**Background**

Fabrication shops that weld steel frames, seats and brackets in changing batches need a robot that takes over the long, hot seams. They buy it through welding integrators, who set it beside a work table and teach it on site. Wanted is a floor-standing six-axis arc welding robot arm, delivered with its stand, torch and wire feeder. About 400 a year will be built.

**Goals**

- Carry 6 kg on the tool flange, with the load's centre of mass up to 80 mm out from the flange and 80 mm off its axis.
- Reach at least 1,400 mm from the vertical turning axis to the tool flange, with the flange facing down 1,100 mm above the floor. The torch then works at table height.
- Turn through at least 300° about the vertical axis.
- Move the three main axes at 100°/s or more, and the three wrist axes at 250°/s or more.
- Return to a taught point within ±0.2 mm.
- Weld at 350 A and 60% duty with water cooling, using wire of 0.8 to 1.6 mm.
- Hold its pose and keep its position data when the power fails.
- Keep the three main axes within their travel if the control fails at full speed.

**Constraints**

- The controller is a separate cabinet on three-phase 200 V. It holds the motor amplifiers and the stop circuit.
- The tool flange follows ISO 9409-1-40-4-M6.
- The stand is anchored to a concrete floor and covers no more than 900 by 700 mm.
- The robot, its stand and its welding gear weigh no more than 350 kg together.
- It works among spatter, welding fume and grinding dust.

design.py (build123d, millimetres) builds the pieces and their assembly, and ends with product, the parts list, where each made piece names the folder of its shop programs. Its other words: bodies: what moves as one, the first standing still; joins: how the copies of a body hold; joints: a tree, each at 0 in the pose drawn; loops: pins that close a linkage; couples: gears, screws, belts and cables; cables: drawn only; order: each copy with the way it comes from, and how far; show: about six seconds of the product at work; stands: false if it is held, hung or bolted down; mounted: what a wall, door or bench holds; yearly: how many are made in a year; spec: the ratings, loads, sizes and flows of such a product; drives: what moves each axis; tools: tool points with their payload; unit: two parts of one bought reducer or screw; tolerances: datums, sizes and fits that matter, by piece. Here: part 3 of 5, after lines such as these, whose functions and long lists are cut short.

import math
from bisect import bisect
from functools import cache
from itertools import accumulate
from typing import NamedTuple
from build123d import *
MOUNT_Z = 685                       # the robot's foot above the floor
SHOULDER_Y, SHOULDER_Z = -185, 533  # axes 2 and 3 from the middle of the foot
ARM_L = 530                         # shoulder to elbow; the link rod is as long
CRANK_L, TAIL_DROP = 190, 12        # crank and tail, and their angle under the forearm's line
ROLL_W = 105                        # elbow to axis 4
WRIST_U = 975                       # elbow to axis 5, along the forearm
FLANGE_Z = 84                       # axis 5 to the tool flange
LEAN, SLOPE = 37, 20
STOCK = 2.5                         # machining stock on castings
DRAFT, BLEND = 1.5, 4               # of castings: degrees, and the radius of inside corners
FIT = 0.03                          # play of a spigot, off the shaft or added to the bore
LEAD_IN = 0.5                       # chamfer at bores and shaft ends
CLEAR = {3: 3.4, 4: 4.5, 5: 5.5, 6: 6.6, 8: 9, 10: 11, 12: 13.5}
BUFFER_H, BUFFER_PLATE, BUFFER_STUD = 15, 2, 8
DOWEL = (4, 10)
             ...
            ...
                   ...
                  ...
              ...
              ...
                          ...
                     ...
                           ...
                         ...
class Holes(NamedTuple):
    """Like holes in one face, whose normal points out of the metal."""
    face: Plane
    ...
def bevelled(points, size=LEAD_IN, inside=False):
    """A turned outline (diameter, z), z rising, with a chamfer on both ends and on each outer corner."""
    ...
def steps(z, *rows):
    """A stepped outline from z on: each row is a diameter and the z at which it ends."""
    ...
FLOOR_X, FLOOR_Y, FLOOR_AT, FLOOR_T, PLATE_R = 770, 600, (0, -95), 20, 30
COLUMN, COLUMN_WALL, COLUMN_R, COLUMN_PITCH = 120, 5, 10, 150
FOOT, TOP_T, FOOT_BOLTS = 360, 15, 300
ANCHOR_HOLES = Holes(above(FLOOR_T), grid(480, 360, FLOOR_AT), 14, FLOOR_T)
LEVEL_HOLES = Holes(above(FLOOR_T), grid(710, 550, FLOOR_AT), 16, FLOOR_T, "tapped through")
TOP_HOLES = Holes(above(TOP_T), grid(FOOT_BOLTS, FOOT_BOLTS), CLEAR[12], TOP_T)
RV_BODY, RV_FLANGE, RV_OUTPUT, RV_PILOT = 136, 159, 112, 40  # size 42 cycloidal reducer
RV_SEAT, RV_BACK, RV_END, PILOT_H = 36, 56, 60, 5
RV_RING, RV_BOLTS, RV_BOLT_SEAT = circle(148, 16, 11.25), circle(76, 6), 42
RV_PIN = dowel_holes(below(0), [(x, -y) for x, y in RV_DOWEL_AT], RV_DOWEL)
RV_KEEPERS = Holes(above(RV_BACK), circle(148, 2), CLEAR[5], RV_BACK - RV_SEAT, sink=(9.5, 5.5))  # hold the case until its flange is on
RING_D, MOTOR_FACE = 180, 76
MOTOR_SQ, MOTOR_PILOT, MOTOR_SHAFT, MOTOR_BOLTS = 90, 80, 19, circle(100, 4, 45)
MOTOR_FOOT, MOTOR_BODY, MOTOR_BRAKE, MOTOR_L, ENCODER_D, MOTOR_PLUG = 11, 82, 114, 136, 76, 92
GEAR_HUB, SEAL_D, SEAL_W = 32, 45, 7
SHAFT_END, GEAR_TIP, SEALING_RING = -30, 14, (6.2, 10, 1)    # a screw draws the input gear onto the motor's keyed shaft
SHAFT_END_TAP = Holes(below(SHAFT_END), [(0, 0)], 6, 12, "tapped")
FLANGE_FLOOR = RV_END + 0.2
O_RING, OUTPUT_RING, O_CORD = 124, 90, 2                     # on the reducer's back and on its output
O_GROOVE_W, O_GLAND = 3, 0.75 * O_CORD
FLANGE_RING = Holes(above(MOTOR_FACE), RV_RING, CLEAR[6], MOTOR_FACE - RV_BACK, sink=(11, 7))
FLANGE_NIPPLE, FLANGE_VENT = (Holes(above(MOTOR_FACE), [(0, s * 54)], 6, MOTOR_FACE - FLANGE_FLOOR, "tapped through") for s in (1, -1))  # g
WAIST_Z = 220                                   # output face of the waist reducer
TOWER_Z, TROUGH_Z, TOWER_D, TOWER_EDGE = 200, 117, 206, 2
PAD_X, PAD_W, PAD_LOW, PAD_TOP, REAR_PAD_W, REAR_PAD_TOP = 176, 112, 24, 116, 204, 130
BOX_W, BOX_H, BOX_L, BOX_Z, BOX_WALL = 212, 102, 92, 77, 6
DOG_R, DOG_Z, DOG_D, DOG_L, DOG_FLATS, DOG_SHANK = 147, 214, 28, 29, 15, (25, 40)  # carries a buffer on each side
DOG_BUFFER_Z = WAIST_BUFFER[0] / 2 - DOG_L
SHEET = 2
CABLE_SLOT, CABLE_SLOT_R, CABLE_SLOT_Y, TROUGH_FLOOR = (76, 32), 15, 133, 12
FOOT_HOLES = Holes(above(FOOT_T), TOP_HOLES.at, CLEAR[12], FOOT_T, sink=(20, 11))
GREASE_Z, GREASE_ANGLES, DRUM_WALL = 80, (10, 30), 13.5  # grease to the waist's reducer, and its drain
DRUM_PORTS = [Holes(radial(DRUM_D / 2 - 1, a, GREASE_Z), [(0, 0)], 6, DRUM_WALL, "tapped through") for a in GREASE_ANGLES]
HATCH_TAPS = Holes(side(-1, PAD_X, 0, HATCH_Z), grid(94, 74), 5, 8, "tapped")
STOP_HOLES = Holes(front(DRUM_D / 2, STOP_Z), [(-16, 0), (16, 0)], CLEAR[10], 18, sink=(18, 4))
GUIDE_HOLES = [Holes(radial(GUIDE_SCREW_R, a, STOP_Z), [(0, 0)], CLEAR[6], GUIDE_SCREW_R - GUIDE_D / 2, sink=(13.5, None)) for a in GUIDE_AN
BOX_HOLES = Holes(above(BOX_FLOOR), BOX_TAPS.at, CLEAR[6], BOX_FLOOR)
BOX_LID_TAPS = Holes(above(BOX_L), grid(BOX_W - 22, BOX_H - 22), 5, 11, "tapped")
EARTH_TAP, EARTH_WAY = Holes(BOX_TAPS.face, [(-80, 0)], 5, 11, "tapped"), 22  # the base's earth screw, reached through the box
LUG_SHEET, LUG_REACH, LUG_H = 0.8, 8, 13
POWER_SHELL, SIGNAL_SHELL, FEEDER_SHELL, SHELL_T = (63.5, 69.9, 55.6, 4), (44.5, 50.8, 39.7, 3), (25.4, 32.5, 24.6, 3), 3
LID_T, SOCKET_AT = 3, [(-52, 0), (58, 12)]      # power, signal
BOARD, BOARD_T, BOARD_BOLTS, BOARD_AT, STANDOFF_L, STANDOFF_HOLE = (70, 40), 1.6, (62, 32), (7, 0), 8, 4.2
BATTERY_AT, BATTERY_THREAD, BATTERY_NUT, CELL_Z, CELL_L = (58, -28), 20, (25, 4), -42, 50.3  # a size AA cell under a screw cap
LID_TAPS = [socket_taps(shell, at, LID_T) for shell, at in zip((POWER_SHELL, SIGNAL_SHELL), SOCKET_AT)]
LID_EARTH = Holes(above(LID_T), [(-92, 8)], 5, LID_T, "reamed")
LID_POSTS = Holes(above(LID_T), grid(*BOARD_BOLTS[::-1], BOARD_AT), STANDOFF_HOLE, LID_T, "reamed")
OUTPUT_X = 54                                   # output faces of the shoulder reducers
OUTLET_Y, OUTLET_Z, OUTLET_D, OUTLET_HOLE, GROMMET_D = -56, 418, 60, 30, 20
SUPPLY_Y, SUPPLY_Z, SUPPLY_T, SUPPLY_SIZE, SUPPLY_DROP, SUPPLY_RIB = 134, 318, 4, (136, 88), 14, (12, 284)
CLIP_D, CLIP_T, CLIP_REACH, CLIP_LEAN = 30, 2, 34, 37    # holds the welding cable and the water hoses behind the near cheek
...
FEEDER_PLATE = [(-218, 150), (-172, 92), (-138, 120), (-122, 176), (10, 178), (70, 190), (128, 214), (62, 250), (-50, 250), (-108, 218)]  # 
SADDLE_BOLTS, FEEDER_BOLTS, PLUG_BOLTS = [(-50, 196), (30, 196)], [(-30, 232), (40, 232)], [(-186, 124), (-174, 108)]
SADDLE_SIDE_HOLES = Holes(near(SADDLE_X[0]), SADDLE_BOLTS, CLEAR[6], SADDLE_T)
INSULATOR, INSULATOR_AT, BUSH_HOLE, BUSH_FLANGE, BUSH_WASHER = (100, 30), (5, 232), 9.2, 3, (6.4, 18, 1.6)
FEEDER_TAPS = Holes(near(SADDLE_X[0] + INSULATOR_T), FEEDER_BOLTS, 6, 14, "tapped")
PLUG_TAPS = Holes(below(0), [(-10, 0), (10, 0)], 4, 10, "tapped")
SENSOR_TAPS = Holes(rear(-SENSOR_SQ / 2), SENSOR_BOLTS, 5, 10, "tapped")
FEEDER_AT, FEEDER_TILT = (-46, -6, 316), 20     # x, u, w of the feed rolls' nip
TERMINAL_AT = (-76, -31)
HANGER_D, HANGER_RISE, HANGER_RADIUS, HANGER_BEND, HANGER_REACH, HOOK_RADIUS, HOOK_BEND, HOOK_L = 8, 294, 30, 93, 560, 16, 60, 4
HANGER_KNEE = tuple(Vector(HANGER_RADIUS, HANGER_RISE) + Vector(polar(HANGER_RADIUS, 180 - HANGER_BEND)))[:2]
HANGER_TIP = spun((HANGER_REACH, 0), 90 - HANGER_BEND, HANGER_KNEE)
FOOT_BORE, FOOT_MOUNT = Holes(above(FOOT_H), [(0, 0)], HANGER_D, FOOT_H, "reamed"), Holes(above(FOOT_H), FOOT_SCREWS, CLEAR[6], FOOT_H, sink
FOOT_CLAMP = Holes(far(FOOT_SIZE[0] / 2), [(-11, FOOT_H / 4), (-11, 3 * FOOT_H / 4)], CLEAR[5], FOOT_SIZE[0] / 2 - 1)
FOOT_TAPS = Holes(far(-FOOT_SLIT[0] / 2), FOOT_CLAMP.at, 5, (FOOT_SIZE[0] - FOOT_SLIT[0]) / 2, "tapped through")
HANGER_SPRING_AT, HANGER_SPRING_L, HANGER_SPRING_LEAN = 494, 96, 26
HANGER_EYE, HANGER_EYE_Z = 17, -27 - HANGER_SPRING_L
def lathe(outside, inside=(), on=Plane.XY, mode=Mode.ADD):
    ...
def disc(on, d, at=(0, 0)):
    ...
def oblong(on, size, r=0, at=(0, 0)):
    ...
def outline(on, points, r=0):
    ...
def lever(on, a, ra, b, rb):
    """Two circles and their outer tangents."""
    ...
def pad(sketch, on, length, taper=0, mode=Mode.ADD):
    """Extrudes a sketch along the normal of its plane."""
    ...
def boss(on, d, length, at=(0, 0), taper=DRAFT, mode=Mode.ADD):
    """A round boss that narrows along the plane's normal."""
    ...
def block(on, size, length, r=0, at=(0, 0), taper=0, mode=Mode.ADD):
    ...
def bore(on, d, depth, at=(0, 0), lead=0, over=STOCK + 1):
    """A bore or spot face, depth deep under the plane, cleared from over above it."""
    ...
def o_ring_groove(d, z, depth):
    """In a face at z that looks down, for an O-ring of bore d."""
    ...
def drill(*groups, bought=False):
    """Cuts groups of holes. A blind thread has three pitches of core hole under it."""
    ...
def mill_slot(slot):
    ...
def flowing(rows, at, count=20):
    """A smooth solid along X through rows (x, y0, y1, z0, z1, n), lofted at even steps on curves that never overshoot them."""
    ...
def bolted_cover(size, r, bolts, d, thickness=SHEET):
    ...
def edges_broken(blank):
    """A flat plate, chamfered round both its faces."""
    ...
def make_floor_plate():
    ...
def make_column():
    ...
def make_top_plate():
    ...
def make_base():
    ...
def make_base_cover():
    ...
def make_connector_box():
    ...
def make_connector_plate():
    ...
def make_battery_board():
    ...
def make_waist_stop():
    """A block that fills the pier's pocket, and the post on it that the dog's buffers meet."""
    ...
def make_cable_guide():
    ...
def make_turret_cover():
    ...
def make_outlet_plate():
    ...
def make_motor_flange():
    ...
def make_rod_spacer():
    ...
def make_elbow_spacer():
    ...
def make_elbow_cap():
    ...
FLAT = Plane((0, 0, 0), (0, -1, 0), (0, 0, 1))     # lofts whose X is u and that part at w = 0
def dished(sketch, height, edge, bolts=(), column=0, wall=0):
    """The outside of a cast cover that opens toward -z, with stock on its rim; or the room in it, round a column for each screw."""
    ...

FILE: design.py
def make_forearm_tube():
    with BuildPart() as tube:
        lathe(TUBE_OUT, TUBE_IN)
        block(above(SLIT_U), (2 * BAND_D, BAND_D), SLIT_W, at=(0, SLIT_LOW + BAND_D / 2), mode=Mode.SUBTRACT)
        block(above(SLIT_U), (SLIT_W, BAND_D), TUBE_END - SLIT_U, at=(0, SLIT_LOW + BAND_D / 2), mode=Mode.SUBTRACT)
        for _, u in CLAMP_HOLES.at:
            block(far(CLAMP_SEAT), (BAND_D / 2, CLAMP_NOTCH), BAND_D / 2, at=(CLAMP_R + BAND_D / 4, u), mode=Mode.SUBTRACT)
        drill(TUBE_TAPS, CLAMP_HOLES, CLAMP_TAPS, TUBE_PIN, *BAND_TAPS)
    return tube.part


def make_band():
    with BuildPart() as band:
        strip = oblong(Plane.XZ.rotated((0, 0, BAND_GAP)), (BAND_T, BAND_W), at=((BAND_D - BAND_T) / 2, (BAND_U + TUBE_END) / 2))
        revolve(strip, Axis.Z, 180 - 2 * BAND_GAP)
        drill(*(Holes(radial(BAND_D / 2, a, 0), BAND_TAPS[0].at, CLEAR[3], BAND_T) for a in BAND_ANGLES[:2]))
    return band.part


# ================================================================ forearm and wrist
def cover_outline(on, inset=0):
    return lever(on, (COVER_U, 0), COVER_REAR_R - inset, (WRIST_U, 0), COVER_FRONT_R - inset)


def spine_outline(stock=0):
    return lever(near(SEAM_X), (SPINE_ENDS[0], 0), SPINE_W / 2 + stock, (SPINE_ENDS[1], 0), SPINE_W / 2 + stock)


@cache
def forearm_outside():
    with BuildPart() as forearm:
        add(flowing([(u - STOCK * (u == FOREARM_U), x0, x1, -half, half, n) for u, x0, x1, half, n in FOREARM], FLAT, 24))
        pad(cover_outline(near(WEB_X)), near(0), WEB_X - SEAM_X + STOCK)
        pad(lever(near(-15), (COVER_U, 0), COVER_REAR_R - 0.5, (FOREARM[-1][0] - 32, 0), FOREARM[-1][3] - 1.5), near(0), 22)
        boss(near(EAR_X + STOCK), 2 * COVER_FRONT_R - 2, EAR_X + STOCK - WEB_X, (WRIST_U, 0), 0)
        root = FOREARM[-1][0] - 2
        block(far(WEB_X), (WRIST_U - root, TONGUE_PAD_W), TONGUE_PAD_X - WEB_X, at=(-(WRIST_U + root) / 2, 0))
        gusset = [(WEB_X, -GUSSET_END), (EAR_X + STOCK, -GUSSET_END), (GUSSET_ROOT_X, -root), (WEB_X, -root)]
        for face in (above(0), below(0)):
            pad(outline(above(0), gusset), face, GUSSET_W / 2, DRAFT)
        pad(spine_outline(STOCK), near(0), SPINE_H)
        boss(front(SPIGOT_U - STOCK), SOCKET_BORE + 2 * STOCK, FOREARM_U - SPIGOT_U + 2 * STOCK, taper=0)
        block(far(SERVICE_X + STOCK), SERVICE_PAD, -12, 6, (-SERVICE_U, 0))
        boss(above(20), POST_D + 1, POST_TAP.face.origin.Z - 20, POST_TAP.at[0])
    return forearm.part


@cache
def forearm_room():
    rows = [(u, max(x0 + FOREARM_WALL, NEAR_WALL_X), x1 - FOREARM_WALL, FOREARM_WALL - half, half - FOREARM_WALL, n) for u, x0, x1, half, n in FOREARM]
    with BuildPart() as room:
        add(flowing([(FOREARM_U + 12, *rows[0][1:]), *rows[1:-1], (FOREARM[-1][0] - NOSE_WALL, *rows[-1][1:])], FLAT))
        boss(front(SPIGOT_U - STOCK), SPIGOT_BORE, FOREARM_U + 24 - SPIGOT_U, taper=0)
        block(far(SERVICE_X - SERVICE_TAPS.depth), SERVICE_PAD, 12, 6, (-SERVICE_U, 0), mode=Mode.SUBTRACT)
        block(far(SERVICE_X + STOCK), SERVICE_WINDOW, -20, 8, (-SERVICE_U, 0))
        for u in (BEND_MOTOR_U, TWIST_MOTOR_U):
            block(near(-10), MOTOR_WINDOW, -10 - SEAM_X + STOCK, 5, (u, 0))
    return room.part


def make_forearm():
    with BuildPart() as forearm:
        add(forearm_outside())
        add(forearm_room(), mode=Mode.SUBTRACT)
        pad(oblong(near(SEAM_X), (500, 120), at=(820, 0)) - spine_outline(), near(0), SPINE_H + 1, mode=Mode.SUBTRACT)
        for u in (BEND_MOTOR_U, TWIST_MOTOR_U):
            block(near(MOTOR_SEAT_X), SEAT_POCKET, 8, 5, (u, 0), mode=Mode.SUBTRACT)
        bore(far(EAR_X), 2 * COVER_FRONT_R + 4, 0, (-WRIST_U, 0))
        bore(far(EAR_X), BEND_BODY + FIT, EAR_X - BEND_X + BEND_L, (-WRIST_U, 0), LEAD_IN)
        bore(far(EAR_X), EAR_HOLE, 20, (-WRIST_U, 0))
        bore(rear(SPIGOT_U), 80, 0)
        lathe(steps(SPIGOT_U - 1, (100, FOREARM_U)), [(FOREARM_SPIGOT - 2, SPIGOT_U - 1), (FOREARM_SPIGOT - 2, SPIGOT_U), (FOREARM_SPIGOT, SPIGOT_U + 1), (FOREARM_SPIGOT, FOREARM_U)], front(0), Mode.SUBTRACT)
        block(far(SERVICE_X), [v + 10 for v in SERVICE_PAD], 5, at=(-SERVICE_U, 0), mode=Mode.SUBTRACT)
        drill(COVER_TAPS, SEAT_TAPS, EAR_HOLES, FOREARM_PIN, SERVICE_TAPS, POST_TAP, NOSE_TAP, FOREARM_MARK)
    return forearm.part


def make_forearm_cover():
    return bolted_cover(SERVICE_PAD, 6, SERVICE_BOLTS, CLEAR[4])


@cache
def belt_cover_outside():
    return dished(cover_outline(above(-STOCK)), COVER_H, COVER_EDGE)


@cache
def belt_cover_room():
    return dished(cover_outline(above(-STOCK), COVER_WALL), COVER_H, COVER_EDGE, COVER_BOLTS, 16, COVER_WALL)


def make_belt_cover():
    with BuildPart() as cover:
        add(belt_cover_outside())
        add(belt_cover_room(), mode=Mode.SUBTRACT)
        block(below(0), (500, 120), 5, at=(820, 0), mode=Mode.SUBTRACT)
        for a, b in COVER_NOTCHES:
            pad(lever(COVER_HOLES.face, a, COVER_NOTCH / 2, b, COVER_NOTCH / 2), above(0), COVER_H, mode=Mode.SUBTRACT)
        drill(COVER_HOLES)
    return cover.part


def make_wrist_motor_plate():
    with BuildPart() as plate:
        with BuildSketch():
            RectangleRounded(*MOTOR_PLATE, 4)
            Circle(SERVO_PILOT / 2 + 0.15, mode=Mode.SUBTRACT)
            with Locations(*SERVO_BOLTS):
                Circle(CLEAR[4] / 2, mode=Mode.SUBTRACT)
            with Locations(*MOTOR_PLATE_BOLTS):
                SlotCenterToCenter(SLOT_L, CLEAR[4], mode=Mode.SUBTRACT)
        extrude(amount=MOTOR_PLATE_T)
    return plate.part


def pulley(hole):
    with BuildPart() as wheel:
        lathe(PULLEY_OUT, slip_bore(hole, PULLEY_W))
        with BuildSketch(above(1)):
            with PolarLocations(PULLEY_GROOVES + GROOVE_D / 2, PULLEY_TEETH):
                SlotCenterToCenter(GROOVE_D, GROOVE_D)
        extrude(amount=PULLEY_W, mode=Mode.SUBTRACT)
        drill(pulley_tap(hole))
    return wheel.part


def make_pulley():
    return pulley(SERVO_SHAFT)


def make_bend_pulley():
    return pulley(BEND_SHAFT)


@cache
def wrist_head_outside():
    with BuildPart() as head:
        lathe([(BARREL_D[0], -BARREL_X - STOCK), (BARREL_D[1], BARREL_X + STOCK)], on=far(0))
        lathe(NECK)
    return head.part


@cache
def wrist_head_room():
    with BuildPart() as room:
        lathe(steps(-BARREL_X - STOCK, (BEND_BODY + 1.5 - 2 * STOCK, BEND_X - 2 - STOCK), (HEAD_WAY - 2 * STOCK, HEAD_WALL_X + STOCK), (HEAD_BORE - 2 * STOCK, BARREL_X + STOCK)), on=far(0))
    return room.part


def make_wrist_head():
    with BuildPart() as head:
        add(wrist_head_outside())
        add(wrist_head_room(), mode=Mode.SUBTRACT)
        for s in (-1, 1):
            bore(side(s, BARREL_X), 78, 0)
        bore(near(-BARREL_X), BEND_BODY + 1.5, BARREL_X + BEND_X - 2)
        bore(near(BEND_X - 2), BEND_OUTPUT + FIT, 2, lead=0.3)
        bore(far(HEAD_WALL_X), HEAD_WAY, 12, lead=0.3)
        bore(far(BARREL_X), HEAD_BORE, BARREL_X - HEAD_WALL_X, lead=LEAD_IN)
        bore(below(NECK_Z), 76, 0)
        bore(below(NECK_Z), TWIST_BODY + FIT, 12.5, lead=LEAD_IN)
        bore(below(NECK_Z), TWIST_NOSE + 0.5, -NECK_Z - 5)
        drill(HEAD_HOLES, HEAD_CAP_TAPS, NECK_TAPS, HEAD_PLUG, HEAD_SIGHT, NECK_SIGHT, NECK_NIPPLE, TWIST_MARKS[0])
    return head.part


def make_head_cap():
    with BuildPart() as cap:
        lathe(HEAD_CAP_OUT, HEAD_CAP_IN)
        drill(HEAD_CAP_HOLES)
    return cap.part


def make_twist_shaft():
    with BuildPart() as shaft:
        lathe(TWIST_SHAFT_OUT)
        for z, length in TWIST_SHAFT_FLATS:
            block(far(SERVO_FLAT), (12, length), 2, at=(0, z), mode=Mode.SUBTRACT)
    return shaft.part


def make_tool_flange():
    with BuildPart() as flange:
        lathe(TOOL_OUT, TOOL_IN)
        drill(TOOL_HOLES, TOOL_TAPS, TOOL_PIN_HOLE, TOOL_DOWEL, TWIST_MARKS[1])
    return flange.part


# ================================================================ brackets of the welding gear
def bracket_outline():
    with BuildSketch() as sketch:
        Circle(TOOL_D / 2 + 2)
        with Locations((0, -HOLDER_U / 2)):
            Rectangle(BRACKET_ARM, HOLDER_U)
        fillet(sketch.vertices().filter_by(lambda v: abs(abs(v.X) - BRACKET_ARM / 2) < 0.1 and v.Y > -HOLDER_U / 2), 12)
    return sketch.sketch


def make_torch_bracket():
    with BuildPart() as bracket:
        extrude(bracket_outline(), BRACKET_T, dir=(0, 0, -1))
        lathe(bevelled(steps(-1, (TOOL_RECESS - FIT, BRACKET_SPIGOT))))
        mill_slot(BRACKET_SLOT)
        drill(BRACKET_HOLES, BRACKET_TAPS, BRACKET_PINS)
    return bracket.part


def make_sensor_holder():
    with BuildPart() as holder:
        block(front(HOLDER_U), (BRACKET_ARM, HOLDER_H), HOLDER_T, 3, (0, -HOLDER_H / 2))
        for slot in HOLDER_SLOTS:
            mill_slot(slot)
        drill(*HOLDER_HOLES, *HOLDER_PINS)
    return holder.part


def angle_section(on, corner, a, b):
    """A bent edge of the saddle: the bend, and the flange that stands up from it. a and b are the ways out and up."""
    at = lambda out, up: Vector(corner) + Vector(a) * out + Vector(b) * up
    r = 2 * SADDLE_T
    with BuildSketch(on) as sketch:
        with BuildLine():
            TangentArc(at(-r, 0), at(0, r), tangent=a)
            Polyline(at(0, r), at(0, SADDLE_H), at(-SADDLE_T, SADDLE_H), at(-SADDLE_T, r))
            TangentArc(at(-SADDLE_T, r), at(-r, SADDLE_T), tangent=-Vector(b))
            Line(at(-r, SADDLE_T), at(-r, 0))
        make_face()
    return sketch.sketch


def make_feeder_saddle():
    (x0, x1), (u0, u1), r = SADDLE_X, SADDLE_ENDS, 2 * SADDLE_T
    with BuildPart() as saddle:
        pad(outline(above(SADDLE_W), [(x0 + r, -u0), (x0 + r, r - u1), (x1, r - u1), (x1, -u0)]), above(0), SADDLE_T)
        pad(angle_section(front(u0), (x0, SADDLE_W), (-1, 0), (0, 1)), front(0), u1 - r - u0 - SADDLE_T)
        pad(angle_section(near(x1), (u1, SADDLE_W), (1, 0), (0, 1)), near(0), x1 - x0 - r - SADDLE_T)
        drill(Holes(above(SADDLE_W + SADDLE_T), SADDLE_TAPS.at, CLEAR[6], SADDLE_T), SADDLE_SIDE_HOLES)
    return saddle.part


def feeder_plate_blank():
    with BuildPart() as plate:
        pad(outline(above(0), FEEDER_PLATE, 8), above(0), FEEDER_PLATE_T)
        drill(*(Holes(above(FEEDER_PLATE_T), at, d, FEEDER_PLATE_T) for at, d in ((SADDLE_BOLTS, CLEAR[6]), (FEEDER_BOLTS, BUSH_HOLE), (PLUG_BOLTS, CLEAR[4]))))
    return plate.part


def make_feeder_plate():
    return edges_broken(feeder_plate_blank())


def make_feeder_insulator():
    return bolted_cover(INSULATOR, 4, [(u - INSULATOR_AT[0], 0) for u, _ in FEEDER_BOLTS], BUSH_HOLE, INSULATOR_T)

def hanger_path():
    """In the forearm's side plane, from the rod's foot."""
    with BuildLine() as path:
        Line((0, 0), (0, HANGER_RISE))
        RadiusArc((0, HANGER_RISE), HANGER_KNEE, HANGER_RADIUS)
        Line(HANGER_KNEE, HANGER_TIP)
        hook = JernArc(HANGER_TIP, polar(1, 90 - HANGER_BEND), HOOK_RADIUS, -HOOK_BEND)
        Line(hook @ 1, hook @ 1 + (hook % 1) * HOOK_L)
    return near(0) * path.wire()


def make_hanger_rod():
    with BuildPart() as rod:
        sweep(disc(above(0), HANGER_D), hanger_path())
    return rod.part


def make_hanger_foot():
    with BuildPart() as foot:
        block(above(0), FOOT_SIZE, FOOT_H, 3, (0, FOOT_SIZE[1] / 2 - FOOT_NOSE))
        block(above(0), (FOOT_SLIT[0], FOOT_NOSE + FOOT_SLIT[1]), FOOT_H, at=(0, (FOOT_SLIT[1] - FOOT_NOSE) / 2), mode=Mode.SUBTRACT)
        bore(above(FOOT_H), HANGER_D, FOOT_H, lead=LEAD_IN)
        drill(FOOT_MOUNT, FOOT_CLAMP, FOOT_TAPS)
    return foot.part


# ================================================================ standard parts
HEADS = {3: (5.5, 2.5), 4: (7, 3), 5: (8.5, 4), 6: (10, 5), 8: (13, 6), 10: (16, 8), 12: (18, 10)}  # ISO 4762: head, key
NUTS = {5: (8, 4.7), 6: (10, 5.2), 8: (13, 6.8), 12: (18, 10.8), 16: (24, 14.8)}


def hexagon(z, flats):
    with BuildSketch(above(z)) as sketch:
        RegularPolygon(flats / 2, 6, major_radius=False)
    return sketch.sketch


def shank(d, length):
    tip = min(0.12 * d, 0.6)
    return [(d - 2 * tip, -length), (d, tip - length)]


@cache
def screw(d, length):  # ISO 4762
    head, key = HEADS[d]
    with BuildPart() as part:
        lathe([*shank(d, length), (d, 0), (head, 0), (head, 0.9 * d), (head - 0.2 * d, d)])
        extrude(hexagon(d, key), -0.55 * d, mode=Mode.SUBTRACT)
    return part.part


@cache
def button_screw(d, length):  # ISO 7380
    with BuildPart() as part:
        lathe([*shank(d, length), (d, 0), (1.9 * d, 0), (1.9 * d, 0.08 * d), (1.72 * d, 0.22 * d), (0.77 * d, 0.55 * d)])
        extrude(hexagon(0.55 * d, 0.6 * d), -0.3 * d, mode=Mode.SUBTRACT)
    return part.part


@cache
def sunk_screw(d, length):  # ISO 10642
    with BuildPart() as part:
        lathe([*shank(d, length), (d, -0.62 * d), (2.24 * d, 0)])
        extrude(hexagon(0, 0.62 * d), -0.4 * d, mode=Mode.SUBTRACT)
    return part.part


@cache
def set_screw(d, length):  # ISO 4026
    with BuildPart() as part:
        lathe([*shank(d, length), (d, 0)])
        extrude(hexagon(0, d / 2), -0.39 * length, mode=Mode.SUBTRACT)
    return part.part


@cache
def hex_bolt(d, length):  # ISO 4017
    with BuildPart() as part:
        lathe([*shank(d, length), (d, 0)])
        extrude(hexagon(0, NUTS[d][0]), 0.625 * d)
    return part.part


@cache
def nut(d, locking=False, thin=False):  # ISO 4032, ISO 7040, ISO 4035
    flats, height = NUTS[d][0], d / 2 if thin else NUTS[d][1]
    with BuildPart() as part:
        extrude(hexagon(0, flats), height)
        if locking:
            lathe([(0.94 * flats, height), (0.8 * flats, 1.2 * d)])
        bore(above(0), d, 1, over=2 * d)
    return part.part


@cache
def ring(inner, outer, height):
    with BuildPart() as part:
        lathe(steps(0, (outer, height)), steps(0, (inner, height)))
    return part.part


@cache
def revolved(*outline):
    with BuildPart() as part:
        lathe(outline)
    return part.part


@cache
def bearing_inner(d, outer, width):
    return ring(d, round(d + 0.32 * (outer - d), 1), width)


@cache
def bearing_outer(d, outer, width):
    with BuildPart() as part:
        lathe(bevelled(steps(0, (outer, width)), 0.3), steps(0, (round(d + 0.32 * (outer - d), 1) + 0.6, width)))
    return part.part


@cache
def roller_ring(outer):
    """The rod's bearing locates both ways: its rollers run between the inner ring's flanges."""
    d, outside, width = ROD_BEARING
    race, flange, lip = ROD_RACE
    gap, play = 0.6 * outer, 0.15 * outer
    track = steps(0, (flange + gap, lip + play), (race + gap, width - lip - play), (flange + gap, width))
    with BuildPart() as part:
        lathe(bevelled(steps(0, (outside, width)), 0.3), track) if outer else lathe(track, steps(0, (d, width)))
    return part.part


@cache
def lip_seal(d, outer, width):
    """Its lip looks along +z, toward the grease."""
    k = min(1, (outer - d) / 12)
    with BuildPart() as part:
        lathe(steps(0, (outer, width)), [(d + 2 * k, 0), (d, width - 1), (d + 1.5 * k, width), (d + 3 * k, width), (d + 5 * k, 1.5), (outer - 3 * k, 1.5), (outer - 3 * k, width)])
    return part.part


@cache
def o_ring(d):
    with BuildPart() as part:
        Torus((d + O_CORD) / 2, O_CORD / 2)
    return part.part


@cache
def dowel_pin(d, length):  # ISO 2338
    return revolved(*bevelled(steps(0, (d, length)), d / 10))


@cache
def buffer_pad(d, height, stud):
    return revolved((d, BUFFER_PLATE), (d, height - 2), (d - 4, height))


@cache
def buffer_stud(d, height, stud):  # the steel plate that a pad is cast onto
    return revolved(*shank(8, stud), (8, 0), (d, 0), (d, BUFFER_PLATE))


def make_earth_lug():
    with BuildPart() as lug:
        pad(lever(above(0), (0, 0), 5, (0, LUG_REACH), 2.2), above(0), LUG_SHEET)
        boss(above(0), 4, LUG_H, (0, LUG_REACH), 0)
        bore(above(LUG_SHEET), 5.3, 1)
    return lug.part


def cable_clip(d, reach, height):  # DIN 3016
    """z runs out of the face that it is screwed to, x to the loop, whose middle lies at height."""
    loop = Plane((reach, 0, height), (1, 0, 0), (0, 1, 0))
    with BuildPart() as clip:
        block(above(0), (reach + 8, 15), CLIP_T, at=(reach / 2 - 4, 0))
        lathe(steps(-9, (d + 0.4, 9)), steps(-9, (d - 6, 9)), loop)
        bore(above(CLIP_T), CLEAR[6], CLIP_T + 1)
    return clip.part


def make_hose_clip():
    return cable_clip(CLIP_D, CLIP_REACH, CLIP_T - CLIP_D / 2)


def make_lead_clip():
    return cable_clip(LEAD_CLIP_D, LEAD_CLIP_REACH, LEAD_CLIP_D / 2 + 0.3)


def make_grease_nipple():  # DIN 71412, M6
    with BuildPart() as part:
        lathe([*shank(6, 6), (6, 3), (4, 6), (6.5, 8.5), (5.5, 10.5), (2.5, 11)])
        extrude(hexagon(0, 7), 3)
    return part.part


def make_grease_union():
    with BuildPart() as union:
        extrude(hexagon(0, 8), 4)
        lathe([*shank(6, 5.5), (6, 4), (4, 4), (4, 14)])
        bore(above(14), 2.5, 20)
    return union.part


# ================================================================ bought drives
def motor_section(z):
    with BuildSketch(above(z)) as sketch:
        Rectangle(MOTOR_SQ, MOTOR_SQ)
        with Locations(*grid(MOTOR_SQ + 14, MOTOR_SQ + 14)):
            RectangleRounded(48, 48, 7, mode=Mode.SUBTRACT)
        chamfer(sketch.vertices().filter_by(lambda v: max(abs(v.X), abs(v.Y)) > MOTOR_SQ / 2 - 0.1), 2)
    return sketch.sketch


def make_motor_stator():
    """z runs from the motor's face to its encoder."""
    with BuildPart() as motor:
        block(above(0), (MOTOR_SQ, MOTOR_SQ), MOTOR_FOOT, 5)
        extrude(motor_section(MOTOR_FOOT), MOTOR_BODY - MOTOR_FOOT)
        boss(below(0), MOTOR_PILOT, 3, taper=0)
        lathe(steps(-3, (25, 10), (51, MOTOR_BODY - 6), (17, MOTOR_BODY)), mode=Mode.SUBTRACT)
        drill(Holes(above(MOTOR_FOOT), MOTOR_BOLTS, CLEAR[6], MOTOR_FOOT), bought=True)
    return motor.part


def make_motor_brake():
    with BuildPart() as brake:
        extrude(motor_section(MOTOR_BODY), MOTOR_BRAKE - MOTOR_BODY)
        lathe(steps(MOTOR_BODY, (17, MOTOR_BODY + 6), (62, MOTOR_BODY + 11), (17, MOTOR_BRAKE)), mode=Mode.SUBTRACT)
    return brake.part


def make_motor_encoder():
    with BuildPart() as cap:
        boss(above(MOTOR_BRAKE), ENCODER_D + 2, MOTOR_L - MOTOR_BRAKE, taper=3)
        fillet(cap.edges().sort_by(Axis.Z)[-1], 6)
        # the two plugs
        pad(outline(far(-17), [(-30, MOTOR_BRAKE), (-MOTOR_SQ / 2, MOTOR_BRAKE), (-MOTOR_SQ / 2, MOTOR_PLUG), (-56, MOTOR_PLUG), (-56, MOTOR_BRAKE + 4), (-44, MOTOR_BRAKE + 16), (-30, MOTOR_BRAKE + 16)]), far(0), 34)
        bore(below(MOTOR_BRAKE), 42, 14, over=0.1)
    return cap.part


def make_motor_rotor():
    with BuildPart() as rotor:
        lathe(steps(SHAFT_END, (MOTOR_SHAFT, -3), (24.4, 13), (50, MOTOR_BODY - 9), (16.4, MOTOR_BODY + 7), (60, MOTOR_BODY + 10), (16.4, MOTOR_BRAKE + 6), (38, MOTOR_BRAKE + 8)))
        block(above(SHAFT_END + 2), (6, 6), 22, at=(MOTOR_SHAFT / 2 - 0.5, 0))
        drill(SHAFT_END_TAP, bought=True)
    return rotor.part


def make_reducer_case():
    with BuildPart() as case:
        lathe(bevelled(steps(2, (RV_BODY, RV_SEAT), (RV_FLANGE, RV_BACK), (RV_BODY, RV_END))), steps(2, (RV_OUTPUT + 1, 14), (RV_OUTPUT + 9, 38), (RV_OUTPUT + 1, RV_END)))
        drill(Holes(above(RV_BACK), RV_RING, CLEAR[6], RV_BACK - RV_SEAT), RV_KEEPERS, bought=True)
    return case.part


def make_reducer_output():  # the carrier with its two cycloid discs
    with BuildPart() as carrier:
        lathe(steps(0, (RV_OUTPUT, 15), (RV_OUTPUT + 8, 25), (RV_OUTPUT, 27), (RV_OUTPUT + 8, 37), (RV_OUTPUT, RV_END - 3)), [(RV_PILOT + 1, 0), *steps(LEAD_IN, (RV_PILOT, PILOT_H + 1), (26, 38), (GEAR_HUB + 2, RV_END - 3))])
        o_ring_groove(OUTPUT_RING, 0, O_GLAND)
        drill(Holes(above(RV_END - 3), RV_BOLTS, CLEAR[10], RV_END - 3, sink=(17, RV_END - 3 - RV_BOLT_SEAT)), RV_PIN._replace(depth=RV_PIN.depth + 1), bought=True)
    return carrier.part


def make_input_gear():
    with BuildPart() as gear:
        lathe(steps(GEAR_TIP, (24.5, 41), (GEAR_HUB, MOTOR_FACE - 3.5)), steps(GEAR_TIP, (CLEAR[6], MOTOR_FACE + SHAFT_END), (MOTOR_SHAFT + 0.02, MOTOR_FACE - 3.5)))
        block(above(MOTOR_FACE + SHAFT_END + 1), (6.4, 6), 26, at=(MOTOR_SHAFT / 2 - 0.5, 0), mode=Mode.SUBTRACT)
    return gear.part


def servo_case(length, sockets):
    """sockets: the plane of the two keyed sockets, one for power and brake and a smaller one for the encoder."""
    with BuildPart() as case:
        with BuildSketch() as square:
            Rectangle(SERVO_SQ, SERVO_SQ)
            chamfer(square.vertices(), 3)
        extrude(amount=length - 20)
        lathe([(44, length - 20), (44, length - 2), (40, length)])
        boss(below(0), SERVO_PILOT, 2.5, taper=0)
        block(sockets, (2 * SOCKET_PITCH, 14), -SOCKET_BACK, 1)
        for x, half in ((SOCKET_PITCH / 2, 4.5), (-SOCKET_PITCH / 2, 3.5)):
            pad(outline(sockets, [(x - half, -5), (x + half, -5), (x + half, 3), (x + half - 2, 5), (x - half, 5)]), sockets, -4, mode=Mode.SUBTRACT)
        lathe(steps(-2.5, (10.6, 6), (29, length - 30), (10.6, length - 8)), mode=Mode.SUBTRACT)
        drill(SERVO_TAPS, bought=True)
    return case.part


def servo_rotor(length, shaft):
    with BuildPart() as rotor:
        lathe(steps(-shaft, (SERVO_SHAFT, -2.5), (10, 8), (28, length - 32), (10, length - 10)))
        block(far(SERVO_FLAT), (10, shaft - 6), 2, at=(0, -(shaft + 6) / 2), mode=Mode.SUBTRACT)
    return rotor.part


def unit_part(outside, inside, *holes, flat=None):
    """One of the three parts of a strain wave unit. flat: its height, middle and length."""
    with BuildPart() as part:
        lathe(outside, inside)
        drill(*holes, bought=True)
        if flat:
            block(far(flat[0]), (14, flat[2]), 2, at=(0, flat[1]), mode=Mode.SUBTRACT)
    return part.part


def make_roll_case():
    return unit_part(bevelled(steps(252, (ROLL_BODY, ROLL_SEAT_U), (ROLL_FLANGE, ROLL_FLANGE_U))), steps(252, (31, 256), (52, 285), (ROLL_OUTPUT + 1, ROLL_FLANGE_U)), Holes(above(ROLL_FLANGE_U), ROLL_RING, CLEAR[5], ROLL_FLANGE_U - ROLL_SEAT_U),
                     Holes(radial(ROLL_BODY / 2, -90, HANGER_U), [(0, 0)], 4, 10))


def make_roll_flexspline():
    return unit_part(bevelled(steps(262, (51, 286), (ROLL_OUTPUT, ROLL_OUTPUT_U)), 0.3), steps(262, (49, 284), (21, ROLL_OUTPUT_U)), ROLL_OUTPUT_TAPS)


def make_roll_generator():
    return unit_part(steps(232, (36, 250), (30, 264), (48, 274), (30, 280)), steps(232, (DRIVE_TUBE + 0.02, DRIVE_ENDS[1]), (21, 280)), ROLL_INPUT_TAP)


def make_bend_case():
    return unit_part(bevelled(steps(3, (BEND_BODY, BEND_L))), steps(3, (BEND_OUTPUT + 0.6, 11), (44, BEND_L - 3), (BEND_SHAFT + 0.6, BEND_L)), BEND_CASE_TAPS)


def make_bend_flexspline():
    return unit_part(bevelled(steps(0, (BEND_OUTPUT, 10), (43, 21)), 0.3), steps(0, (10, 10), (41, 21)), BEND_OUTPUT_TAPS)


def make_bend_generator():
    end = BEND_X - BEND_PLANE + PULLEY_W
    return unit_part(steps(12, (BEND_SHAFT, 14), (40, 21), (BEND_SHAFT, end)), steps(12, (13, end - SEAT_DEPTH), (SHAFT_SEAT, end)), flat=(BEND_FLAT, end - 4, 8))


def make_twist_case():
    return unit_part(bevelled(steps(TWIST_Z + 3, (TWIST_RING_D, NECK_Z), (TWIST_BODY, NECK_Z + 12), (TWIST_NOSE, -24))), steps(TWIST_Z + 3, (TWIST_OUTPUT + 0.6, -65), (42, -48), (SERVO_SHAFT + 0.6, -24)), TWIST_CASE_HOLES,
                     Holes(NECK_NIPPLE.face, [(0, 0)], 4, 15))


def make_twist_flexspline():
    return unit_part(bevelled(steps(TWIST_Z, (TWIST_OUTPUT, -64), (41, -61), (37, -50)), 0.3), steps(-61, (35, -50)), TWIST_OUTPUT_TAPS, Holes(below(TWIST_Z), TWIST_DOWEL, DOWEL[0] + 0.02, DOWEL[1] / 2 + 1))


def make_twist_generator():
    return unit_part(steps(-58, (34, -51), (SERVO_SHAFT, -7.5)), (), flat=(SERVO_FLAT, 4 - MITRE_BACK, 6))


def make_mitre_gear():
    """Its pitch cone's apex lies at the origin."""
    pitch, k = MODULE * MITRE_TEETH / 2, math.sqrt(0.5)
    small = 1 - MITRE_FACE * k / pitch
    flank = [(0.57, -1.25), (0.6, -0.85), (0.66, -0.5), (0.83, 0), (1.07, 0.5), (1.5, 1.2)]
    gap = [Vector(pitch + k * h, t, pitch - k * h) for t, h in (*flank, *((-t, h) for t, h in flank[::-1]))]
    tip, root = Vector(2 * (pitch + k), pitch - k), Vector(2 * (pitch - 1.25 * k), pitch + 1.25 * k)
    space = Solid.make_loft([Wire.make_polygon([p * f for p in gap]) for f in (0.55, 1.1)], True)
    with BuildPart() as gear:
        lathe([tuple(p)[:2] for p in (root * small, tip * small, tip)] + steps(pitch + 2, (MITRE_HUB, MITRE_BACK)), steps((root * small).Y, (SERVO_SHAFT + 0.02, MITRE_BACK)))
        with PolarLocations(0, MITRE_TEETH):
            add(space, mode=Mode.SUBTRACT)
        drill(MITRE_TAP, bought=True)
    return gear.part


def belt(motor_u):
    """From the wrist's pulley at the origin back to the motor's."""
    span, r = WRIST_U - motor_u, PULLEY_D / 2
    teeth = [(-9 - BELT_PITCH * k - dx, r - h) for k in range(int((span - 18) / BELT_PITCH)) for dx, h in ((0, 0), (0.4, 1.1), (1.5, 1.1), (1.9, 0))]
    with BuildPart() as part:
        with BuildSketch():
            with Locations((-span / 2, 0)):
                SlotCenterToCenter(span, PULLEY_D + 2.4)
            with BuildLine():
                Polyline((0, r), *teeth, (-span, r))
                ThreePointArc((-span, r), (-span - r, 0), (-span, -r))
                Polyline((-span, -r), *((x, -y) for x, y in teeth[::-1]), (0, -r))
                ThreePointArc((0, -r), (r, 0), (0, r))
            make_face(mode=Mode.SUBTRACT)
        extrude(amount=BELT_W)
    return part.part


def make_bend_belt():
    return belt(BEND_MOTOR_U)


def make_twist_belt():
    return belt(TWIST_MOTOR_U)


# ================================================================ bought electrics and welding gear
def panel_socket(d, flange, apart, screw_d):  # MS 3102
    with BuildPart() as socket:
        block(above(0), (flange, flange), SHELL_T, 4)
        lathe(steps(-14, (d, 20)), steps(6, (d - 4, 20)))
        block(above(6), (3, 3), 14, at=(0, d / 2 - 3))
        drill(Holes(above(SHELL_T), grid(apart, apart), CLEAR[screw_d], SHELL_T), bought=True)
    return socket.part


def make_battery_holder():
    with BuildPart() as holder:
        lathe(steps(CELL_Z - 8, (18, -14), (BATTERY_THREAD, 0), (24, 2), (BATTERY_THREAD, 10)), steps(CELL_Z, (15, 10)))
    return holder.part


def make_battery_cap():
    with BuildPart() as cap:
        lathe(bevelled(steps(2, (24, 14)), 1), steps(2, (BATTERY_THREAD, 11)))
        lathe(steps(CELL_Z + CELL_L, (6, 12)))
    return cap.part


def make_battery():  # size AA
    return revolved(*bevelled(steps(0, (14.3, CELL_L - 1.2))), (5.1, CELL_L - 1.2), (5.1, CELL_L))


def make_hose_coupling():
    with BuildPart() as coupling:
        lathe([(7, -24), (7, -11), (12, -11), (12, 6), (9, 7), (9, 18), (7, 22)], steps(-24, (5, 22)))
        extrude(hexagon(0, 17), 6)
        bore(above(6), 5, 6)
    return coupling.part


def make_current_socket():
    with BuildPart() as socket:
        lathe(steps(-24, (10, -13), (16, 0), (26, 22)), steps(2, (13, 22)))
    return socket.part


def make_cable_tag():
    """It is stretched over the welding cable, and grips it."""
    with BuildPart() as tag:
        lathe(bevelled(steps(-10, (28, 10)), 3), steps(-10, (13, 10)))
    return tag.part


def make_grommet():
    with BuildPart() as grommet:
        lathe(steps(-1.5, (GROMMET_D + 4, 0), (GROMMET_D, SHEET), (GROMMET_D + 4, SHEET + 2)), steps(-1.5, (16, SHEET + 2)))
    return grommet.part


def make_trough_grommet():
    """z runs up from under the trough's floor."""
    with BuildPart() as grommet:
        for z, length, more, mode in ((-2, 2, 4, Mode.ADD), (0, TROUGH_FLOOR, 1, Mode.ADD), (-2, TROUGH_FLOOR + 2, -5, Mode.SUBTRACT)):
            block(above(z), [v + more for v in CABLE_SLOT], length, CABLE_SLOT_R + more / 2, mode=mode)
    return grommet.part


@cache
def sleeve_grommet(hole, inner, length, over):
    """It is pushed down into a hole, over which it has some oversize."""
    with BuildPart() as grommet:
        lathe(steps(-length, (hole + over, 0), (hole + 4, 1.5)), steps(-length, (inner, 1.5)))
    return grommet.part


def make_insulating_bush():
    """It reaches through the feeder plate into the insulator."""
    with BuildPart() as bush:
        start, end = 0.3 - INSULATOR_T, FEEDER_PLATE_T + BUSH_FLANGE
        lathe(steps(start, (BUSH_HOLE - 0.2, FEEDER_PLATE_T), (BUSH_WASHER[1] + 4, end)), steps(start, (6.2, end)))
    return bush.part


def make_port_plug():
    with BuildPart() as plug:
        lathe(steps(-10, (PORT_BORE + 0.6, 0), (PORT_BORE + 3, 1)), steps(-2, (PORT_BORE - 4, 1)))
    return plug.part


FEED = Plane(Location((FEEDER_AT[0], -FEEDER_AT[1], FEEDER_AT[2]), (-FEEDER_TILT, 0, 0)))  # the wire runs along its -y


def on_feeder(plane):
    return Plane(FEED.location * plane.location)


def make_wire_feeder():
    foot = SADDLE_X[0] + INSULATOR_T
    deck = on_feeder(near(8))
    with BuildPart() as feeder:
        pad(outline(on_feeder(near(20)), [(-88, -60), (-40, -66), (44, -74), (70, -30), (70, 26), (34, 66), (-40, 66), (-84, 22)], 12), deck, 12)
        for u, size in ((56, (28, 44)), (-70, (28, 28))):
            block(deck, size, 22, 4, (u, 0))
        pad(lever(deck, (-44, 46), 9, (38, 52), 8), deck, 18)
        lathe(steps(80, (14, 104), (10, 116)), on=on_feeder(rear(0)))
        pad(outline(far(foot), [(-44, 220), (50, 220), (50, 244), (10, 266), (-44, 270)], 6), far(0), 26)
        # motor, feed roll and pressure roll, pressure handle, current terminal
        lathe([(96, 19), (96, 34), (124, 38), (124, 56), (112, 64), (40, 64), (36, 70)], on=on_feeder(side(1, 0, 0, -6)))
        for w in (-22, 18):
            lathe([(37, -1), (39, 1), (39, 6), (37, 8), (39, 10), (39, 15), (37, 16), (16, 16), (16, 22)], on=Plane(deck.location * Pos(-6, w)))
        lathe([(8, -4), (8, 22), (20, 24), (20, 36), (26, 38), (26, 72), (20, 77)], on=on_feeder(Plane((0, -38, 60))))
        block(deck, (26, 26), 16, 4, TERMINAL_AT)
        stud = Plane(deck.location * Pos(*TERMINAL_AT))
        lathe(steps(15, (22, 28), (10, 52)), on=stud)
        pad(stud * hexagon(36, 17), stud, 8)
        bore(on_feeder(front(70)), 16, 16, over=1)
        drill(FEEDER_TAPS, bought=True)
    return feeder.part


def make_cable_plug():
    """The torch cable's end at the feeder."""
    return revolved((16, -14), (16, 0), (22, 0), (22, 10), (40, 22), (42, 60), (34, 140), (30, 142))


def make_control_plug():
    with BuildPart() as plug:
        block(above(0), (44, 26), 18, 4)
        drill(PLUG_TAPS, bought=True)
    return plug.part


def make_shock_sensor():
    with BuildPart() as sensor:
        with BuildSketch(below(SENSOR_TOP)) as square:
            Rectangle(SENSOR_SQ, SENSOR_SQ)
            chamfer(square.vertices(), 10)
        extrude(amount=44)
        lathe([(42, 44), (42, 52), (34, 52), (40, 56), (34, 60), (36, 64), (30, 68), (30, 72), (26, SENSOR_L)], on=below(SENSOR_TOP))
        boss(side(1, 20, -4, SENSOR_TOP - 22), 20, 20, taper=4)
        lathe(steps(STEM_END, (STEM_SLEEVE, SENSOR_TOP - SENSOR_L)))
        (u, z), (width, depth, height) = STEM_CLAMP.at[0], STEM_LUG
        block(above(z - height / 2), (width, depth), height, 2, (0, -u - 1.5))
        block(above(STEM_END), (1.5, STEM_SLEEVE), SENSOR_TOP - SENSOR_L - 4 - STEM_END, at=(0, STEM_SLEEVE / 2), mode=Mode.SUBTRACT)
        bore(above(SENSOR_TOP), TORCH_STEM + 0.02, SENSOR_TOP - STEM_END + 1, over=1)
        drill(SENSOR_TAPS, SENSOR_PINS._replace(depth=SENSOR_PINS.depth + 1), *STEM_TAPS, STEM_CLAMP, STEM_CLAMP_TAP, bought=True)
    return sensor.part


def make_torch_body():
    with BuildPart() as torch:
        lathe(steps(NECK_START, (26, STEM_END), (TORCH_STEM, SENSOR_TOP + 12), (BOOT_THREAD, BOOT_Z + 12)))
        block(radial(STEM_FLAT, STEM_FLAT_AT, STEM_END + 16), (32, TORCH_STEM), 2, mode=Mode.SUBTRACT)
        block(above(NECK_START), (54, 22), 13, 9, (-23, 0))
        for x in WATER_NIPPLES:
            lathe(steps(NECK_START + 13, (13, NECK_START + 26), (7, NECK_START + 34)), on=Plane((x, 0, 0)))
    return torch.part


def neck_end():
    """Where the swan neck ends, looking along the wire."""
    knee = Vector(0, NECK_RADIUS - NECK_RADIUS * math.cos(a := math.radians(NECK_ANGLE)), NECK_START - NECK_STRAIGHT - NECK_RADIUS * math.sin(a))
    way = Vector(0, math.sin(a), -math.cos(a))
    return Plane(knee + way * NECK_TAIL, (1, 0, 0), way)


def make_torch_neck():
    end = neck_end()
    with BuildPart() as neck:
        with BuildLine() as path:
            Line((0, 0, NECK_START), (0, 0, NECK_START - NECK_STRAIGHT))
            TangentArc((0, 0, NECK_START - NECK_STRAIGHT), end.origin - end.z_dir * NECK_TAIL, tangent=(0, 0, -1))
            Line(end.origin - end.z_dir * NECK_TAIL, end.origin)
        sweep(disc(below(NECK_START), 17), path.wire())
    return neck.part


def make_nozzle():
    with BuildPart() as nozzle:
        lathe([(24, 0), (24, 5), (21, 5), (21, 8), (24, 8), (24, 16), (20, 18), (23, 20), (23, 44), (20, 46), (20, NOZZLE_L - 14), (17, NOZZLE_L)])
        bore(above(NOZZLE_L), 14, 30)
        lathe([(6, NOZZLE_L - 31), (6, NOZZLE_L - 6), (3, NOZZLE_L - 1)])
    return nozzle.part


def make_cable_boot():
    """The torch cable's end at the torch."""
    with BuildPart() as boot:
        loft([disc(above(z), d, (0, y)) for d, y, z in BOOT], ruled=True)
        bore(below(0), BOOT_THREAD, 12)
    return boot.part


@cache
def cable_tie(d):
    """It is drawn tight round a cable or a boot; the hoses that it also takes in lie beside it"""
    with BuildPart() as tie:
        lathe(steps(-2, (d + 2.4, 2)), steps(-2, (d, 2)))
        block(far(d / 2 + 0.6), (6, 6), 5, 1)
    return tie.part


def make_hanger_spring():
    """It hangs along -z from its clip, which grips the rod; the torch cable runs through its eye."""
    with BuildPart() as spring:
        lathe(steps(-10 - HANGER_SPRING_L, (19, -10)), steps(-10 - HANGER_SPRING_L, (15, -10)))
        with Locations((0, 0, -10), (0, 0, -10 - HANGER_SPRING_L)):
            Box(17, 2.4, 2.4)
        with Locations(front(0, HANGER_EYE_Z)):
            Torus(HANGER_EYE, 1)
        boss(above(-10), 2, 6, taper=0)
        clip = Plane(Rot(HANGER_SPRING_LEAN, 0, 0) * front(0).location)
        lathe(steps(-4, (HANGER_D + 4, 4)), on=clip)
        boss(clip.offset(-5), HANGER_D - 0.04, 10, taper=0, mode=Mode.SUBTRACT)
    return spring.part


BASE = Pos(0, 0, MOUNT_Z)
SHOULDER = BASE * Pos(0, SHOULDER_Y, SHOULDER_Z)
ARM = SHOULDER * Rot(-LEAN, 0, 0)
ELBOW = ARM * Pos(0, 0, ARM_L) * Rot(LEAN - SLOPE, 0, 0)
FORE = ELBOW * Pos(0, 0, ROLL_W)
HEAD = FORE * Pos(0, -WRIST_U, 0) * Rot(SLOPE, 0, 0)
TOOL = HEAD * Pos(0, 0, -FLANGE_Z)
TORCH = TOOL * Pos(0, -TORCH_U, 0)
CRANK = SHOULDER * Rot(-SLOPE - TAIL_DROP, 0, 0) * far(-OUTPUT_X).location
ROD = Pos((CRANK * Pos(CRANK_L, 0, OUTPUT_X + ROD_X + EYE_T / 2)).position) * Rot(90 - LEAN, 0, 0) * far(0).location * Rot(180, 0, 0)
BOX = BASE * rear(-PAD_X, BOX_Z).location
LID = BOX * Pos(0, 0, BOX_L)
EARTHS = [BASE * EARTH_TAP.places()[0] * Rot(0, 0, -90), LID * Pos(*LID_EARTH.at[0]) * Rot(180, 0, 0)]  # on the base, and on the connector plate
CLIP = BASE * CLIP_TAP.places()[0] * Rot(0, 0, 180 - CLIP_LEAN)
SUPPLY = BASE * rear(-SUPPLY_Y, SUPPLY_Z).location
BATTERY_BOARD = LID * below(LID_T - STANDOFF_L).location * Pos(BOARD_AT[0], -BOARD_AT[1]) * Rot(0, 0, 90)
BATTERY = LID * Pos(*BATTERY_AT, LID_T)
LEAD_CLIP = BASE * LEAD_CLIP_TAP.places()[0]
DOG = BASE * Pos(0, DOG_R, DOG_Z)
WAIST_BUFFERS = [DOG * side(s, DOG_FLATS / 2, 0, DOG_BUFFER_Z).location for s in (-1, 1)]
ARM_BUFFERS = [frame * h.face.location for frame, seats in ((BASE, SHOULDER_SEATS), (ARM, ELBOW_SEATS)) for h in seats]

DRUM_UNIONS = [BASE * h.places(-DRUM_WALL)[0] * Rot(180, 0, 0) for h in DRUM_PORTS]
ROLL_AXIS = ELBOW * front(0, ROLL_W).location
TUBE = FORE * front(0).location
PLATE = ELBOW * rear(BACK_U, ROLL_W).location
HOOD = PLATE * Pos(*PLATE_CENTRE, PLATE_T)
CASE = PLATE * Pos(0, 0, PLATE_T + GASKET_T)
ACCESS = ELBOW * far(ACCESS_X).location * Pos(*ACCESS_AT)
ROLL_MOTOR = ELBOW * front(BACK_U, ROLL_MOTOR_W).location
COVER = FORE * near(SEAM_X).location
SERVICE = FORE * far(SERVICE_X).location * Pos(-SERVICE_U, 0)
BEND_UNIT = FORE * near(BEND_X).location * Pos(WRIST_U, 0)
TWIST_SHAFT = HEAD * far(0).location
TWIST_INPUT = HEAD * Rot(0, 0, 180 / MITRE_TEETH)
TOOL_FLANGE = TOOL * below(TOOL_T).location
FEEDER_SIDE = ELBOW * near(SADDLE_X[0]).location
FEEDER = ELBOW * FEED.location
HANGER = ELBOW * Pos(0, -HANGER_U, HANGER_W)
SPRING = HANGER * Pos(0, -HANGER_TIP[0], HANGER_TIP[1]) * Rot(HANGER_BEND - 90, 0, 0) * Pos(0, HANGER_REACH - HANGER_SPRING_AT, 0) * Rot(-HANGER_SPRING_LEAN, 0, 0)
CABLE_TAG = BASE * Plane((-136, -47, 583), z_dir=(0.1, -0.42, -0.9)).location
# The ties on the torch cable: over the boot, on the rise of its bow, and behind the hanger's eye.
CABLE_TIES = [TORCH * Pos(0, BOOT[-1][1], BOOT_Z + BOOT[-1][2] + 4), *(ELBOW * Plane(at, (0, along[2], -along[1]), along).location for at, along in (((0, -1056, 246), (0, 3, 2.7)), ((-2, -828, 350), (-1, 10, -1.3))))]
# The three large drives: waist, shoulder, elbow. Their outputs have turned with their links.
DRIVES = [BASE * below(WAIST_Z).location, SHOULDER * side(1, OUTPUT_X).location, SHOULDER * side(-1, OUTPUT_X).location]
OUTPUTS = [DRIVES[0], ARM * far(OUTPUT_X).location, CRANK * below(0).location]
MOTORS = [place * Pos(0, 0, MOTOR_FACE) for place in DRIVES]
WRIST_MOTORS = [FORE * far(MOTOR_SEAT_X).location * Pos(-u, 0) for u in (BEND_MOTOR_U, TWIST_MOTOR_U)]
PULLEYS = [*(motor * below(plane - MOTOR_SEAT_X).location for motor, plane in zip(WRIST_MOTORS, (BEND_PLANE, TWIST_PLANE))), TWIST_SHAFT * Pos(0, 0, TWIST_PLANE - PULLEY_W)]
BEND_PULLEY = BEND_UNIT * below(BEND_X - BEND_PLANE + PULLEY_W).location
GEAR, PINION = (ELBOW * rear(GEAR_U, w).location * Rot(0, 0, 180) for w in (ROLL_W, ROLL_MOTOR_W))
MITRES = [TWIST_SHAFT, TWIST_INPUT * below(0).location]
# Each rod pin from under its head: at the crank, and at the tail.
PINS = [ROD * Pos(0, 0, ROD_LIP - EYE_T / 2), ROD * Pos(ARM_L, 0) * below(EYE_T / 2).location]
EARS = [ARM * side(s, 0, 0, ARM_L).location for s in (-1, 1)]


def in_holes(frame, holes, piece, lift=0):
    """A copy of a screw in each hole: on the counterbore's floor, or lifted off the face."""
    groups = [holes] if isinstance(holes, Holes) else holes
    return [frame * place * piece for h in groups for place in h.places(lift - (h.sink[1] or 0 if h.sink else 0))]


def dowels(frame, holes):
    """A dowel pin in each hole, half of it standing out."""
    return in_holes(frame, holes, dowel_pin(holes.d, 2 * holes.depth), -holes.depth)


def on_flat(frame, flat, z, d, length):
    """A set screw whose tip bears on a shaft's flat."""
    return frame * radial(flat + length, 0, z).location * set_screw(d, length)


if __name__ == "__main__":
    column, union = make_column(), make_grease_union()
    turret_cover, outlet_plate, grommet = make_turret_cover(), make_outlet_plate(), make_grommet()
    reducer_case, reducer_output, input_gear, motor_flange = make_reducer_case(), make_reducer_output(), make_input_gear(), make_motor_flange()
    stator, brake, encoder, rotor = make_motor_stator(), make_motor_brake(), make_motor_encoder(), make_motor_rotor()
    earth_lug, nipple, rod_spacer = make_earth_lug(), make_grease_nipple(), make_rod_spacer()
    elbow_spacer, elbow_cap, band, wrist_plate = make_elbow_spacer(), make_elbow_cap(), make_band(), make_wrist_motor_plate()
    wrist_motor, wrist_rotor = servo_case(WRIST_MOTOR_L, side(1, SERVO_SQ / 2, 0, WRIST_MOTOR_L - 10)), servo_rotor(WRIST_MOTOR_L, WRIST_MOTOR_SHAFT)
    small_pulley, mitre_gear = make_pulley(), make_mitre_gear()
    shaft_bearings = [TWIST_SHAFT * Pos(0, 0, z) for z in (BEND_PLANE - PULLEY_W + SEAT_DEPTH - SHAFT_BEARING[2], BARREL_X - 4)]
    assembly = Compound(children=[
        Location() * make_floor_plate(),  # Floor plate-1
        *[Pos(x, y, FLOOR_T) * column for x, y in grid(COLUMN_PITCH, COLUMN_PITCH)],  # Column
        Pos(0, 0, MOUNT_Z - TOP_T) * make_top_plate(),  # Top plate-1
        *in_holes(Location(), LEVEL_HOLES, hex_bolt(16, 30), 10),  # Levelling bolt
        *in_holes(Location(), ANCHOR_HOLES, ring(13, 24, 2.5)),  # Anchor washer
        *in_holes(Location(), ANCHOR_HOLES, revolved(*bevelled(steps(-40, (12, 0)), 0.6)), 40 - FLOOR_T),  # Anchor stud
        *in_holes(Location(), ANCHOR_HOLES, nut(12), 2.5),  # Anchor nut
        BASE * make_base(),  # Base-1
        *in_holes(BASE, FOOT_HOLES, screw(12, 40)),  # Foot screw
        *[Pos(x, y, MOUNT_Z - TOP_T) * Rot(180, 0, 0) * nut(12) for x, y in TOP_HOLES.at],  # Foot nut
        BASE * HATCH_TAPS.face.location * make_base_cover(),  # Base cover-1
        *in_holes(BASE, HATCH_TAPS, button_screw(5, 8), SHEET),  # Base cover screw
        BASE * make_waist_stop(),  # Waist stop-1
        *in_holes(BASE, STOP_HOLES, screw(10, 25)),  # Stop screw
        BASE * make_cable_guide(),  # Cable guide-1
        *in_holes(BASE, GUIDE_HOLES, sunk_screw(6, 45)),  # Guide screw
        BASE * Pos(0, CABLE_SLOT_Y, TROUGH_Z - TROUGH_FLOOR) * make_trough_grommet(),  # Trough grommet-1
        BOX * make_connector_box(),  # Connector box-1
        *in_holes(BOX, BOX_HOLES, screw(6, 16)),  # Box screw
        LID * make_connector_plate(),  # Connector plate-1
        *in_holes(BOX, BOX_LID_TAPS, screw(5, 12), LID_T),  # Connector plate screw
        LID * Pos(*SOCKET_AT[0], LID_T) * panel_socket(*POWER_SHELL),  # Power socket-1
        *in_holes(LID, LID_TAPS[0], screw(4, 6), SHELL_T),  # Power socket screw
        LID * Pos(*SOCKET_AT[1], LID_T) * panel_socket(*SIGNAL_SHELL),  # Signal socket-1
        *in_holes(LID, LID_TAPS[1], screw(3, 6), SHELL_T),  # Socket screw
        *[place * earth_lug for place in EARTHS],  # Earth lug
        EARTHS[0] * Pos(0, 0, LUG_SHEET) * screw(5, 10),  # Earth screw-1
        EARTHS[1] * Pos(0, 0, -LID_T) * revolved((5, 0), (5, 11.4), (3.8, 12)),  # Earth stud-1
        EARTHS[1] * Pos(0, 0, LUG_SHEET) * nut(5, True),  # Earth nut-1
        *[LID * Pos(x, y, LID_T) * Rot(180, 0, 0) * ring(3, STANDOFF_HOLE, STANDOFF_L) for x, y in LID_POSTS.at],  # Standoff
        BATTERY_BOARD * make_battery_board(),  # Battery board-1
        *[LID * Pos(x, y, LID_T - STANDOFF_L - BOARD_T) * Rot(180, 0, 0) * screw(3, 6) for x, y in LID_POSTS.at],  # Board screw
        BATTERY * make_battery_holder(),  # Battery holder-1
        BATTERY * below(-LID_T).location * ring(BATTERY_THREAD, *BATTERY_NUT),  # Battery holder nut-1
        BATTERY * Pos(0, 0, CELL_Z) * make_battery(),  # Battery-1
        BATTERY * make_battery_cap(),  # Battery cap-1
        *[place * reducer_case for place in DRIVES],  # Reducer case
        *[copy for place in DRIVES for copy in in_holes(place, RV_KEEPERS, screw(5, 25))],  # Case screw
        *[place * reducer_output for place in OUTPUTS],  # Reducer output
        *[place * Pos(x, y, RV_BOLT_SEAT) * screw(10, 65) for place in OUTPUTS for x, y in RV_BOLTS],  # Output screw, thread lock
        *[copy for place in OUTPUTS for copy in dowels(place, RV_PIN)],  # Output dowel
        *[place * Pos(0, 0, O_GLAND / 2) * o_ring(OUTPUT_RING) for place in OUTPUTS],  # Output O-ring
        *[place * input_gear for place in DRIVES],  # Input gear
        *[place * below(GEAR_TIP).location * ring(*SEALING_RING) for place in DRIVES],  # Sealing ring
        *[place * below(GEAR_TIP - SEALING_RING[2]).location * screw(6, 40) for place in DRIVES],  # Draw screw, thread lock
        *[place * motor_flange for place in DRIVES],  # Motor flange
        *[place * Pos(0, 0, RV_END + O_GLAND / 2) * o_ring(O_RING) for place in DRIVES],  # O-ring
        *[place * below(FLANGE_FLOOR + SEAL_W).location * lip_seal(GEAR_HUB, SEAL_D, SEAL_W) for place in DRIVES],  # Motor seal
        *[copy for place in DRIVES for copy in in_holes(place, FLANGE_RING, screw(6, 45))],  # Flange screw
        *in_holes(DRIVES[0], [FLANGE_NIPPLE, FLANGE_VENT], union),  # Grease union
